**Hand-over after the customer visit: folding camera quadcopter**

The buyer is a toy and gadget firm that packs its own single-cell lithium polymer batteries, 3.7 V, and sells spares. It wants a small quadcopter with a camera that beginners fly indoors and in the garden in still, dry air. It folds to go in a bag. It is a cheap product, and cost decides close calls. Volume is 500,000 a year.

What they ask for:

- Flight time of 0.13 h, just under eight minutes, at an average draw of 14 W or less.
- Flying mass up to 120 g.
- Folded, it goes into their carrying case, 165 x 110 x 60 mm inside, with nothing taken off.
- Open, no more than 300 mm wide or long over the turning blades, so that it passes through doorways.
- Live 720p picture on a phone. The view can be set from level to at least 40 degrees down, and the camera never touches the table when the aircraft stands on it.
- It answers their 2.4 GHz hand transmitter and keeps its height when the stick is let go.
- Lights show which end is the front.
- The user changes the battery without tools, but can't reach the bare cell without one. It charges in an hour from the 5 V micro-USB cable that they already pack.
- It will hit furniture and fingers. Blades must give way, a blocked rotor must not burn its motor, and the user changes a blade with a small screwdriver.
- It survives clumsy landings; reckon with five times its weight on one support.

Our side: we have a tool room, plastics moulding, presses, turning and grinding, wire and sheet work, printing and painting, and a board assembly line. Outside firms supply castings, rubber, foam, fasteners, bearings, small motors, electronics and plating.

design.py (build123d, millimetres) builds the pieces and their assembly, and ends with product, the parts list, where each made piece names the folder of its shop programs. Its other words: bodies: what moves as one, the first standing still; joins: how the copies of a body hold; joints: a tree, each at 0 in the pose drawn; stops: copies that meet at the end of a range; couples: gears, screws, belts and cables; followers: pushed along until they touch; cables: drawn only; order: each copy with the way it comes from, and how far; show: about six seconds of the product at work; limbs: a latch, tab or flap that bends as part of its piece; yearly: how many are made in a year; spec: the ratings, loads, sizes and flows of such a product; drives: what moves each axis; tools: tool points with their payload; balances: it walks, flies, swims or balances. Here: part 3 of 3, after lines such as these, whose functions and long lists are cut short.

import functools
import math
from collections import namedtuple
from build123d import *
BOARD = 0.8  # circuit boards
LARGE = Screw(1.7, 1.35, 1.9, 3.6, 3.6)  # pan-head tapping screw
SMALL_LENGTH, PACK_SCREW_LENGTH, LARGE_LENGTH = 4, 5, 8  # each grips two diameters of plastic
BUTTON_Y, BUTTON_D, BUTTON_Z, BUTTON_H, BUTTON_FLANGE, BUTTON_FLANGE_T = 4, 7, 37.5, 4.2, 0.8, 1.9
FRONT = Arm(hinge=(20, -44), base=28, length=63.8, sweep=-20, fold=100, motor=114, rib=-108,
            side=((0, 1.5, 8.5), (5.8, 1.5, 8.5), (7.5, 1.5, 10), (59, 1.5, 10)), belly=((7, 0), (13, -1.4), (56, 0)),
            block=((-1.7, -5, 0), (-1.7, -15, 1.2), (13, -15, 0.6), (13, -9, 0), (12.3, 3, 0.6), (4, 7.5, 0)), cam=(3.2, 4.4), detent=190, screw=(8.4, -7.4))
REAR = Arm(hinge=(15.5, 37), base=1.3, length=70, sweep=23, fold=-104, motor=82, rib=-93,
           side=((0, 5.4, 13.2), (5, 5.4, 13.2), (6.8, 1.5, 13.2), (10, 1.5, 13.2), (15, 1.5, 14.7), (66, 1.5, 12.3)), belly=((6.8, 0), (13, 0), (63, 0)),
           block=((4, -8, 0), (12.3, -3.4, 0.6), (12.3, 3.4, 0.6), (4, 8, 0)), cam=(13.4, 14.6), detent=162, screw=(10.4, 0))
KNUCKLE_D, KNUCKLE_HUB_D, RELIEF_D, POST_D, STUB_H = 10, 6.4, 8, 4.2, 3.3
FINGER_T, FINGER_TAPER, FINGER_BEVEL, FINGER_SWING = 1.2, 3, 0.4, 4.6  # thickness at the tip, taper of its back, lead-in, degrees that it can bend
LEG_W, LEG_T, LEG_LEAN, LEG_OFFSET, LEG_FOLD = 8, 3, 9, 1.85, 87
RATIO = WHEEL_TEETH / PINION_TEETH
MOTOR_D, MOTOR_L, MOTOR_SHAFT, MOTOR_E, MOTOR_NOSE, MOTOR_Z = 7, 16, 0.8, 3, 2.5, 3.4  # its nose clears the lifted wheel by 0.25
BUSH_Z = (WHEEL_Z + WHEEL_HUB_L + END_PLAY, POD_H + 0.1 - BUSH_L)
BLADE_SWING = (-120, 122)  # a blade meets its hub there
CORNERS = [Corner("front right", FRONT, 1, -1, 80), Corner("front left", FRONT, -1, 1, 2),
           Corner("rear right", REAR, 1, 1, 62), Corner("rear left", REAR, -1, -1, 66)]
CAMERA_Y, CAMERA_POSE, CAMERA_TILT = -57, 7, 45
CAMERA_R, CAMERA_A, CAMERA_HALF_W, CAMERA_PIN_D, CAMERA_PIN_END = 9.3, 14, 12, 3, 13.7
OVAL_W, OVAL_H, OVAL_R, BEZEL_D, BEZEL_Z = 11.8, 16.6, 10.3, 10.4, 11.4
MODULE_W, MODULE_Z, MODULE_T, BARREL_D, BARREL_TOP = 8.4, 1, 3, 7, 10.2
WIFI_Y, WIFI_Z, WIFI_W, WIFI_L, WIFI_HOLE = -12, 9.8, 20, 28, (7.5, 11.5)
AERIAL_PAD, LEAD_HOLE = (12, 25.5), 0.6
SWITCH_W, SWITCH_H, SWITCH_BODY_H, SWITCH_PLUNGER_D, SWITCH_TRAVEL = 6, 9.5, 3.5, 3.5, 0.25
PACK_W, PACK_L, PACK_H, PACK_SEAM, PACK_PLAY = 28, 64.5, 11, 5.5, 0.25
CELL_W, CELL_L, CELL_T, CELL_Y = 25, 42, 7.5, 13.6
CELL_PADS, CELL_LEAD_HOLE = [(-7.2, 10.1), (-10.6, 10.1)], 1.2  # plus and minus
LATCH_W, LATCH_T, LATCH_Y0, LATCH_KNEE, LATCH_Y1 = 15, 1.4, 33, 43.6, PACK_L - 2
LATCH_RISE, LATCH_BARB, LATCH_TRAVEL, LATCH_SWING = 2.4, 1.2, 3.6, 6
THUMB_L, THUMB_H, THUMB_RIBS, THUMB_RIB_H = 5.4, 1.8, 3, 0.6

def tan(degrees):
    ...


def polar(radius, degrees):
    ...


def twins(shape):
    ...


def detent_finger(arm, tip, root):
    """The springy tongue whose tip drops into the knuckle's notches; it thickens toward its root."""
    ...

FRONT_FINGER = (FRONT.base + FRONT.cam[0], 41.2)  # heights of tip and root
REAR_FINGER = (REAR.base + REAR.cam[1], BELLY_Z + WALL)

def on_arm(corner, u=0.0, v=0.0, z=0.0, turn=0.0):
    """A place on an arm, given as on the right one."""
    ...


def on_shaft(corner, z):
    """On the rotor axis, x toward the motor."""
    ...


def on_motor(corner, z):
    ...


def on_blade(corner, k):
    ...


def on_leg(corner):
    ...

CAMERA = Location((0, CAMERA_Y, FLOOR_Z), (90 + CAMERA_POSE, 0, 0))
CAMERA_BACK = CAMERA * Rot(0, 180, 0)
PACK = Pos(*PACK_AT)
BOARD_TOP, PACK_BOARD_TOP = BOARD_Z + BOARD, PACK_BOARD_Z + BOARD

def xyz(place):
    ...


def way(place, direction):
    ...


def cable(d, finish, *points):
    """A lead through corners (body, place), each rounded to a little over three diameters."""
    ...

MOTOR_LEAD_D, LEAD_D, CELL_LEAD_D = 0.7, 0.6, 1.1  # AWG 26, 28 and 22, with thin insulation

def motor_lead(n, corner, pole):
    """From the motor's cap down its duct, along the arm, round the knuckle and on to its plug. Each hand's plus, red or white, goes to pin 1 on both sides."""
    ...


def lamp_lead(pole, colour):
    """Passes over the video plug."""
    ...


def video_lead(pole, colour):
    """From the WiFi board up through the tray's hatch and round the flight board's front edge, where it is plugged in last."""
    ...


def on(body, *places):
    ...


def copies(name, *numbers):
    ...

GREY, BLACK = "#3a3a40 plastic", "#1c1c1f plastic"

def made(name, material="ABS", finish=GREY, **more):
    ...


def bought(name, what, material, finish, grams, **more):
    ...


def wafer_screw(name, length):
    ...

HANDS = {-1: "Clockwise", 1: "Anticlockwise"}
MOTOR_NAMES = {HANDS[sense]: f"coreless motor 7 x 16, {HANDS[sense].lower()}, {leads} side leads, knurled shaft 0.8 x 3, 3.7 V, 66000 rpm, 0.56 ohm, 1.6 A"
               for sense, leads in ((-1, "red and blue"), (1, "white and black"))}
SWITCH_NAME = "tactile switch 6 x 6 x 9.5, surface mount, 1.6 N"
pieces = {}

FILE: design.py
for entry in [*map(made, ["Tray", "Upper shell", "Belly", "Power button", "Right leg", "Left leg", "Camera front", "Camera back", "Battery base", "Battery lid"]),
              *[made(f"{c.name.capitalize()} {part}") for c in CORNERS for part in ("arm", "cover")],
              *[made(name, finish=BLACK) for name in ("Grille", "Hub", "Hub cap")],
              *[made(name, "PC", "clear") for name in ("Right lens", "Left lens", "Tail lens")],
              *[made(name, "PP", BLACK) for name in ("Clockwise blade", "Anticlockwise blade")],
              *[made(name, "acetal (POM)", "white plastic") for name in ("Pinion", "Gear wheel")],
              *[made(name, "FR4", "green") for name in ("Flight board", "Battery board")], made("Lamp board", "FR4", "black"),
              *[made(name, "foam", "black foam") for name in ("Cell pad", "Barometer foam")], *[made(name, "rubber NBR", "black rubber") for name in ("Leg pad", "Camera brake")],
              made("Rotor shaft", "stainless steel 304", "steel"), made("Battery contact", "brass C260", "nickel"),
              {"Body screw": {"bought": f"TAPPING {LARGE.d}x{LARGE_LENGTH}"}},
              *[wafer_screw(name, SMALL_LENGTH) for name in ("Cover screw", "Camera screw", "Board screw", "Hub screw")], wafer_screw("Battery screw", PACK_SCREW_LENGTH),
              *[bought(f"{hand} motor", what, "steel, nickel plated", "nickel", 2.5) for hand, what in MOTOR_NAMES.items()],
              *[bought(f"{hand} motor shaft", what, "stainless steel", "steel", 0.07) for hand, what in MOTOR_NAMES.items()],
              bought("Bush", "sintered bronze bush 2 x 4 x 2.5, oil-filled", "sintered bronze", "bronze", 0.15),
              bought("Camera module", "camera module 720p, 120 degree lens, 8.4 x 8.4, with flat cable", "plastic and glass", "#0c0c10 plastic", 1),
              bought("WiFi board", "WiFi video module 2.4 GHz, 3.7 V 0.3 A, 20 x 28, with plug and aerial lead", "FR4", "green", 2.4),
              bought("Nose lamp", "LED 3 mm, white, 20 mA", "epoxy", "white plastic", 0.1),
              bought("Lead socket", "keyed wire-to-board header, 2 pins, 2.2 mm pitch, 5 A", "PA6", "white plastic", 0.07),
              bought("Lead plug", "keyed wire-to-board plug, 2 pins, 2.2 mm pitch, 5 A", "PBT", "white plastic", 0.07),
              *[bought(f"{use} socket", f"JST ACH header BM0{pins}B-ACHSS, {pins} pins, 2 A", "PA6", "white plastic", 0.04) for use, pins in (("Lamp", 2), ("Video", 3))],
              *[bought(f"{use} plug", f"JST ACH plug ACHR-0{pins}V-S, {pins} pins, 2 A", "PBT", "white plastic", 0.04) for use, pins in (("Lamp", 2), ("Video", 3))],
              bought("Power switch", SWITCH_NAME, "pa6", "black plastic", 0.25), bought("Switch plunger", SWITCH_NAME, "pom", "grey plastic", 0.07),
              bought("Cell", "lithium polymer cell 752542, 3.7 V, 600 mAh, 25 C, with 15 A protection board and thermistor", "cell in aluminium foil", "aluminium", 16.2),
              bought("Battery socket", "blade battery socket, 2 poles, 4 mm pitch, 12 A", "PA6", "black plastic", 0.35),
              bought("Charging socket", "USB micro-B receptacle, 5 V", "stainless steel", "steel", 0.25)]:
    pieces.update(entry)

Z, DOWN = [0, 0, 1], [0, 0, -1]
# At the rotor, after 6 : 1 at 90 %: 0.77 mN m from the motor at 1.6 A, 2.6 stalled. A rotor lifts 25 g at 5300 rpm, and 38 g at full throttle on 3.7 V.
ROTOR_RATED, ROTOR_PEAK, ROTOR_RPM = 0.0041, 0.014, 6500
bodies = {"frame": ["Tray-1"], "camera": ["Camera front-1", "Camera back-1", "Camera module-1", *copies("Camera screw", 1, 2)], "button": ["Power button-1", "Switch plunger-1"],
          "battery": [f"{name}-1" for name in ("Battery base", "Battery lid", "Cell", "Cell pad", "Battery board", "Battery socket", "Charging socket")] + copies("Battery screw", 1, 2)}
sockets, plugs = ([*copies(f"Lead {part}", 1, 2, 3, 4), f"Lamp {part}-1", f"Video {part}-1"] for part in ("socket", "plug"))
joins = [["Tail lens-1", "Upper shell-1", "glue"], ["Power button-1", "Switch plunger-1", "press"], ["Power switch-1", "Flight board-1", "solder"], ["Barometer foam-1", "Upper shell-1", "glue"],
         *[[f"Nose lamp-{n}", "Lamp board-1", "solder"] for n in (1, 2)], *[[f"Battery contact-{n}", "Flight board-1", "solder"] for n in (1, 2)],
         *[[socket, "Flight board-1", "solder"] for socket in sockets], *[[*pair, "press"] for pair in zip(plugs, sockets)],  # a plug holds by its contacts and a dimple
         ["Cell-1", "Battery base-1", "glue"],  # double-sided tape
         ["Cell pad-1", "Cell-1", "glue"], ["Camera brake-1", "Tray-1", "glue"], ["Camera module-1", "Camera front-1", "glue"],
         ["Battery socket-1", "Battery board-1", "solder"], ["Charging socket-1", "Battery board-1", "solder"]]
joints, stops, couples, drives, limbs, followers, arm_groups, propellers = [], [], [], [], [], [], [], []
# Stowed, a rear rotor lies along its arm; a front hub stands across its arm with both blades swung in side by side, and the leg is folded up. The rear arms fold first.
inward = {c: (c.arm.sweep if c.side > 0 else 180 - c.arm.sweep) + c.side * (70 if c.arm is FRONT else 170) for c in CORNERS}
parked = {f"{c.name} rotor": (c.sense * (inward[c] - c.heading)) % 360 for c in CORNERS}
tucked, folded = {}, {f"{c.name} fold": abs(c.arm.fold) for c in CORNERS}
for n, c in enumerate(CORNERS, 1):
    arm, side, front = c.arm, c.side, c.arm is FRONT
    shell, cover, leg = f"{c.name.capitalize()} arm-1", f"{c.name.capitalize()} cover-1", f"{c.name.split()[1].capitalize()} leg-1"
    fold, rotor, stand = f"{c.name} fold", f"{c.name} rotor", f"{c.name} leg"
    bushes, screws, hub_screws = copies("Bush", 2 * n - 1, 2 * n), copies("Cover screw", 3 * n - 2, 3 * n - 1, 3 * n), copies("Hub screw", 2 * n - 1, 2 * n)
    hand, nth = HANDS[c.sense], 1 if front else 2
    blades, can, spindle = copies(f"{hand} blade", 2 * nth - 1, 2 * nth), f"{hand} motor-{nth}", f"{hand} motor shaft-{nth}"
    bodies.update({f"{c.name} arm": [shell, cover, can, *bushes, *screws], f"{c.name} motor": [spindle, f"Pinion-{n}"],
                   rotor: [f"Rotor shaft-{n}", f"Gear wheel-{n}", f"Hub-{n}", f"Hub cap-{n}", *hub_screws], **{f"{c.name} blade {k + 1}": [blades[k]] for k in (0, 1)}})
    joins += [[can, shell, "press"], *[[b, shell, "press"] for b in bushes], [f"Pinion-{n}", spindle, "press"],
              [f"Gear wheel-{n}", f"Rotor shaft-{n}", "press"], [f"Hub-{n}", f"Rotor shaft-{n}", "press"]]
    behind = c.name.replace("front", "rear")
    tuck = {f"{c.name} blade 1": -100, f"{c.name} blade 2": 80, stand: LEG_FOLD} if front else {}
    tucked.update(tuck)
    first = {**tuck, f"{behind} rotor": parked[f"{behind} rotor"], f"{behind} fold": abs(REAR.fold)} if front else {}
    wall = "Upper shell-1" if front else "Belly-1"
    joints += [{"name": fold, "type": "hinge", "on": "frame", "moves": f"{c.name} arm", "at": xyz(on_arm(c, z=arm.side[0][1] + 3)), "axis": [0, 0, side * math.copysign(1, arm.fold)],
                "range": [0, abs(arm.fold)], "after": {rotor: parked[rotor], **first}, "holds_by": [wall, shell], "lifted": True},
               {"name": rotor, "type": "hinge", "on": f"{c.name} arm", "moves": rotor, "at": xyz(on_shaft(c, BUSH_Z[1])), "axis": [0, 0, c.sense]},
               {"name": f"{c.name} motor", "type": "hinge", "on": f"{c.name} arm", "moves": f"{c.name} motor", "at": xyz(on_motor(c, MOTOR_Z)), "axis": [0, 0, c.sense]},
               *[{"name": f"{c.name} blade {k + 1}", "type": "hinge", "on": rotor, "moves": f"{c.name} blade {k + 1}", "at": xyz(on_blade(c, k)), "axis": [0, 0, c.sense],
                  "range": list(BLADE_SWING), "holds_by": "load"} for k in (0, 1)]]  # spin holds the blades out
    stops += [{"joint": fold, "at": end, "between": [shell, wall]} for end in (0, abs(arm.fold))]
    couples.append({"follows": f"{c.name} motor", "drive": rotor, "ratio": -RATIO, "between": [f"Pinion-{n}", f"Gear wheel-{n}"]})
    drives.append({"joint": rotor, "by": [can, spindle], "rated": ROTOR_RATED, "peak": ROTOR_PEAK, "speed": ROTOR_RPM * 6})
    # The detent tongue bends about its root, away from the knuckle.
    (tip_z, root_z), (out_x, out_y) = FRONT_FINGER if front else REAR_FINGER, polar(1, arm.detent)
    finger = twins(detent_finger(arm, tip_z, root_z + math.copysign(0.6 if front else 1.25, tip_z - root_z)))[side < 0].bounding_box()
    tongue, margin = Vector(side * (arm.hinge[0] + KNUCKLE_D / 2 * out_x), arm.hinge[1] + KNUCKLE_D / 2 * out_y, root_z), Vector(0.03, 0.03, 0.03)
    limbs.append({"name": f"{c.name} detent", "of": wall, "box": [xyz(finger.min - margin), xyz(finger.max + margin)], "at": xyz(tongue),
                  "axis": xyz(Vector(0, 0, tip_z - root_z).normalized().cross(Vector(side * out_x, out_y, 0))), "range": [0, FINGER_SWING]})
    followers.append({"joint": f"{c.name} detent", "between": [f"{c.name} detent", shell], "toward": -1})
    steps = [{"put": [shell]}, {"put": [bushes[0]], "from": DOWN, "travel": 12}, {"put": [bushes[1]], "from": Z, "travel": 10},
             {"group": f"{c.name} motor set", "steps": [{"put": [can, spindle]}, {"put": [f"Pinion-{n}"], "from": DOWN, "travel": 6}]},
             {"put": [f"@{c.name} motor set"], "from": DOWN, "travel": 25},
             {"group": f"{c.name} gear set", "steps": [{"put": [f"Rotor shaft-{n}"]}, {"put": [f"Gear wheel-{n}"], "from": Z, "travel": 25}]},
             {"put": [f"@{c.name} gear set"], "from": DOWN, "travel": 26},
             {"put": [f"Hub-{n}"], "from": Z, "travel": 10}]  # pressed on while the pod is open, with the shaft's head on an anvil
    if front:
        pad = f"Leg pad-{n}"
        bodies[stand] = [leg]
        bodies[f"{c.name} arm"].append(pad)
        joins.append([pad, shell, "glue"])
        joints.append({"name": stand, "type": "hinge", "on": f"{c.name} arm", "moves": stand, "at": xyz(on_leg(c)), "axis": way(on_arm(c), (0, 1, 0)),
                       "range": [0, LEG_FOLD], "holds_by": [pad, leg], "lifted": True})
        stops += [{"joint": stand, "at": 0, "between": [leg, shell]}, {"joint": stand, "at": LEG_FOLD, "between": [leg, cover]}]
        steps += [{"put": [pad], "from": DOWN, "travel": 10}, {"put": [leg], "from": DOWN, "travel": 10}, {"put": [cover], "from": way(on_arm(c), (-tan(LEG_LEAN), 0, -1)), "travel": 35}]
    else:
        steps.append({"put": [cover], "from": DOWN, "travel": 10})
    arm_groups.append({"group": f"{c.name} arm set", "steps": [*steps, {"put": screws, "from": DOWN, "travel": 10}]})
    propellers += [{"put": blades, "from": Z, "travel": 10}, {"put": [f"Hub cap-{n}"], "from": Z, "travel": 10}, {"put": hub_screws, "from": Z, "travel": 10}]

joints += [{"name": "camera tilt", "type": "hinge", "on": "frame", "moves": "camera", "at": xyz(CAMERA), "axis": [1, 0, 0], "range": [-CAMERA_POSE, CAMERA_TILT - CAMERA_POSE], "holds_by": ["Camera brake-1", "Camera back-1"]},
           {"name": "button", "type": "slide", "on": "frame", "moves": "button", "at": [0, BUTTON_Y, BUTTON_Z], "axis": DOWN, "range": [0, SWITCH_TRAVEL], "holds_by": ["Power switch-1", "Switch plunger-1"]},
           {"name": "battery", "type": "slide", "on": "frame", "moves": "battery", "at": xyz(PACK * Pos(0, PACK_L / 2, PACK_SEAM)), "axis": [0, 1, 0], "range": [0, PACK_L], "comes_out": True,
            "after": {"battery latch": LATCH_SWING}, "holds_by": ["Battery lid-1", "Upper shell-1"]}]
stops += [{"joint": "camera tilt", "at": -CAMERA_POSE, "between": ["Camera back-1", "Belly-1"]}, {"joint": "camera tilt", "at": CAMERA_TILT - CAMERA_POSE, "between": ["Camera back-1", "Tray-1"]},
          {"joint": "battery", "at": 0, "between": ["Battery base-1", "Tray-1"]}]
limbs.append({"name": "battery latch", "of": "Battery lid-1", "box": [[-LATCH_W / 2 - 0.3, LATCH_Y0, PACK_H - LATCH_T - 0.1], [LATCH_W / 2 + 0.3, LATCH_Y1 + 0.3, PACK_H + LATCH_RISE + THUMB_H + THUMB_RIB_H + 0.3]],
              "at": xyz(PACK * Pos(0, LATCH_Y0, PACK_H - LATCH_T / 2)), "axis": [-1, 0, 0], "range": [0, LATCH_SWING]})

order = [
    *arm_groups,
    {"group": "camera set", "steps": [{"put": ["Camera front-1"]}, *[{"put": put, "from": way(CAMERA, DOWN), "travel": 15} for put in (["Camera module-1"], ["Camera back-1"], copies("Camera screw", 1, 2))]]},
    {"group": "flight board set", "steps": [{"put": ["Flight board-1"]}, {"put": sockets, "from": Z, "travel": 5}, {"put": ["Power switch-1", "Switch plunger-1"], "from": Z, "travel": 5},
                                            {"put": copies("Battery contact", 1, 2), "from": DOWN, "travel": 5}]},
    {"group": "nose set", "steps": [{"put": ["Grille-1"]}, {"put": ["Right lens-1", "Left lens-1"], "from": [0, 1, 0], "travel": 10},
                                    {"group": "lamp set", "steps": [{"put": ["Lamp board-1"]}, {"put": copies("Nose lamp", 1, 2), "from": [0, -1, 0], "travel": 5}]},
                                    {"put": ["@lamp set"], "from": [0, 1, 0], "travel": 12}, {"put": copies("Board screw", 5, 6), "from": [0, 1, 0], "travel": 8}]},
    {"group": "top set", "steps": [{"put": ["Upper shell-1"]}, {"put": ["Tail lens-1", "Barometer foam-1"], "from": DOWN, "travel": 20}]},
    {"group": "battery set", "steps": [{"put": ["Battery base-1"]},
                                       {"group": "charger set", "steps": [{"put": ["Battery board-1"]}, {"put": ["Battery socket-1", "Charging socket-1"], "from": Z, "travel": 6}]},
                                       *[{"put": [put], "from": Z, "travel": 12} for put in ("@charger set", "Cell-1", "Cell pad-1", "Battery lid-1")],
                                       {"put": copies("Battery screw", 1, 2), "from": DOWN, "travel": 10}]},
    {"group": "tray set", "steps": [{"put": ["Tray-1"]}, {"put": ["Camera brake-1"], "from": DOWN, "travel": 15}]},
    {"put": ["Belly-1"]},
    *[{"put": put, "from": Z, "travel": 30} for put in (["WiFi board-1"], copies("Board screw", 3, 4), ["@camera set"], ["@rear right arm set"], ["@rear left arm set"], ["@tray set"])],
    {"put": copies("Body screw", 1, 2, 3, 4), "from": DOWN, "travel": 20},
    *[{"put": put, "from": Z, "travel": 30} for put in (["@flight board set"], copies("Board screw", 1, 2), ["@front right arm set"], ["@front left arm set"], ["@nose set"],
                                                        plugs, ["Power button-1"], ["@top set"])],
    {"put": copies("Body screw", 5, 6, 7, 8), "from": DOWN, "travel": 25},
    *propellers,
    {"put": ["@battery set"], "from": [0, 1, 0], "travel": 60},
]

# Rails. VBAT: the cell, 3.7 V, 3.6 A in hover, 6.6 A at full throttle, 7.8 A freshly charged and 10.5 A at most, by two AWG 22 leads to the battery board,
#     its 12 A socket and the two blades to the flight board's planes. The cell's own protection trips at 15 A, which only a short circuit draws.
#   3V0: regulator on the flight board, 60 mA: controller, inertial sensor (I2C), barometer (I2C), radio (SPI, wire aerial), tail lamp.
#   5 V: the micro-USB socket feeds only the cartridge's charger and its lamp; at 0.28 A a charge takes two and a half hours instead of one
# Motors 1 to 4: 1.2 A each in hover, 1.9 A at full throttle and 5 A stalled, from VBAT, switched by Q1 to Q4 with a 3 A diode and a gate pull-down each; two AWG 26 leads to the 5 A plugs J3 to J6.
#   The controller reads each motor's current on a 20 milliohm shunt every millisecond. By its pulse width it holds one to 5 A and all four to 10 A, so that a jump of the throttle
#   never trips the cell, and it stops them when one draws over 2.5 A for 0.2 s: a blocked rotor warms its motor by 3 K.
# Nose lamps: 40 mA from VBAT by Q5, plug J7. WiFi board: 0.3 A from VBAT by Q6, and its serial line, plug J2; the camera hangs on its flat cable, whose loop takes up the tilt.
# The power button wakes and stops the controller; stopped, all four gates are pulled low. There are no brakes or encoders.
# The two leads with a free end are the quarter-wave aerials of the radio and the WiFi board.
cables = [
    *[motor_lead(n, c, pole) for n, c in enumerate(CORNERS) for pole in (0, 1)],
    *[lamp_lead(*lead) for lead in enumerate(("red", "black"))],
    *[video_lead(*lead) for lead in enumerate(("red", "black", "yellow"))],
    cable(0.3, "#b8741a plastic", ("camera", CAMERA_BACK * Pos(0, 1.1, -MODULE_Z)), ("camera", CAMERA_BACK * Pos(0, 1.1, CAMERA_R + 1.2)),
          *on("frame", (0, -44, 23.5), (0, -39.5, 24.5), (0, -38.5, 21), (0, -42.5, 18.5), (0, -42, 14), (0, -31, WIFI_Z + BOARD + 0.6), (0, WIFI_Y - 13.5, WIFI_Z + BOARD + 0.6))),
    cable(0.6, "white plastic", *on("frame", (*AERIAL_PAD, BOARD_TOP), *[(x, y, BOARD_TOP + 2.6) for x, y in (AERIAL_PAD, (9.5, 35), (9.5, 46.5), (2, 46.5))])),
    cable(0.8, "grey plastic", *on("frame", (1, WIFI_Y + 12, WIFI_Z + BOARD + 0.8), (1, 6, WIFI_Z + BOARD + 0.8), (0, 14, 8), (0, 42, 8))),
    *[cable(CELL_LEAD_D, colour, *on("battery", PACK * Pos(x, CELL_Y, PACK_BOARD_TOP + 3.5), PACK * Pos(x, y, PACK_BOARD_TOP + 3.5), PACK * Pos(x, y, PACK_BOARD_TOP)))
      for (x, y), colour in zip(CELL_PADS, ("red plastic", "black plastic"))],
]

front_folds, rear_folds = ({name: end for name, end in folded.items() if name.startswith(half)} for half in ("front", "rear"))
folding = [rear_folds, tucked, front_folds]
product = {
    "name": "Folding camera quadcopter", "yearly": 500000, "balances": True,
    "pieces": pieces, "bodies": bodies, "joins": joins, "joints": joints, "stops": stops, "couples": couples, "drives": drives, "limbs": limbs, "followers": followers,
    "cables": cables, "order": order,
    "tools": [{"on": "Camera front-1", "at": xyz(CAMERA * Pos(0, 0, BEZEL_Z)), "payload_kg": 0}],
    "show": [{"light": True, "move": {"button": SWITCH_TRAVEL}, "seconds": 0.3},
             {"move": {**dict.fromkeys(parked, 1440), "button": 0, "camera tilt": CAMERA_TILT - CAMERA_POSE}, "seconds": 2.5, "steady": True},
             {"move": {**{name: 1440 + turn for name, turn in parked.items()}, "camera tilt": 0}, "seconds": 0.6},
             *[{"move": step, "seconds": 0.6} for step in folding],
             *[{"move": dict.fromkeys(step, 0), "seconds": 0.4} for step in reversed(folding)]],
    "spec": {"grams": 110, "volts": 3.7, "watts": 14, "run_hours": 0.13},
}
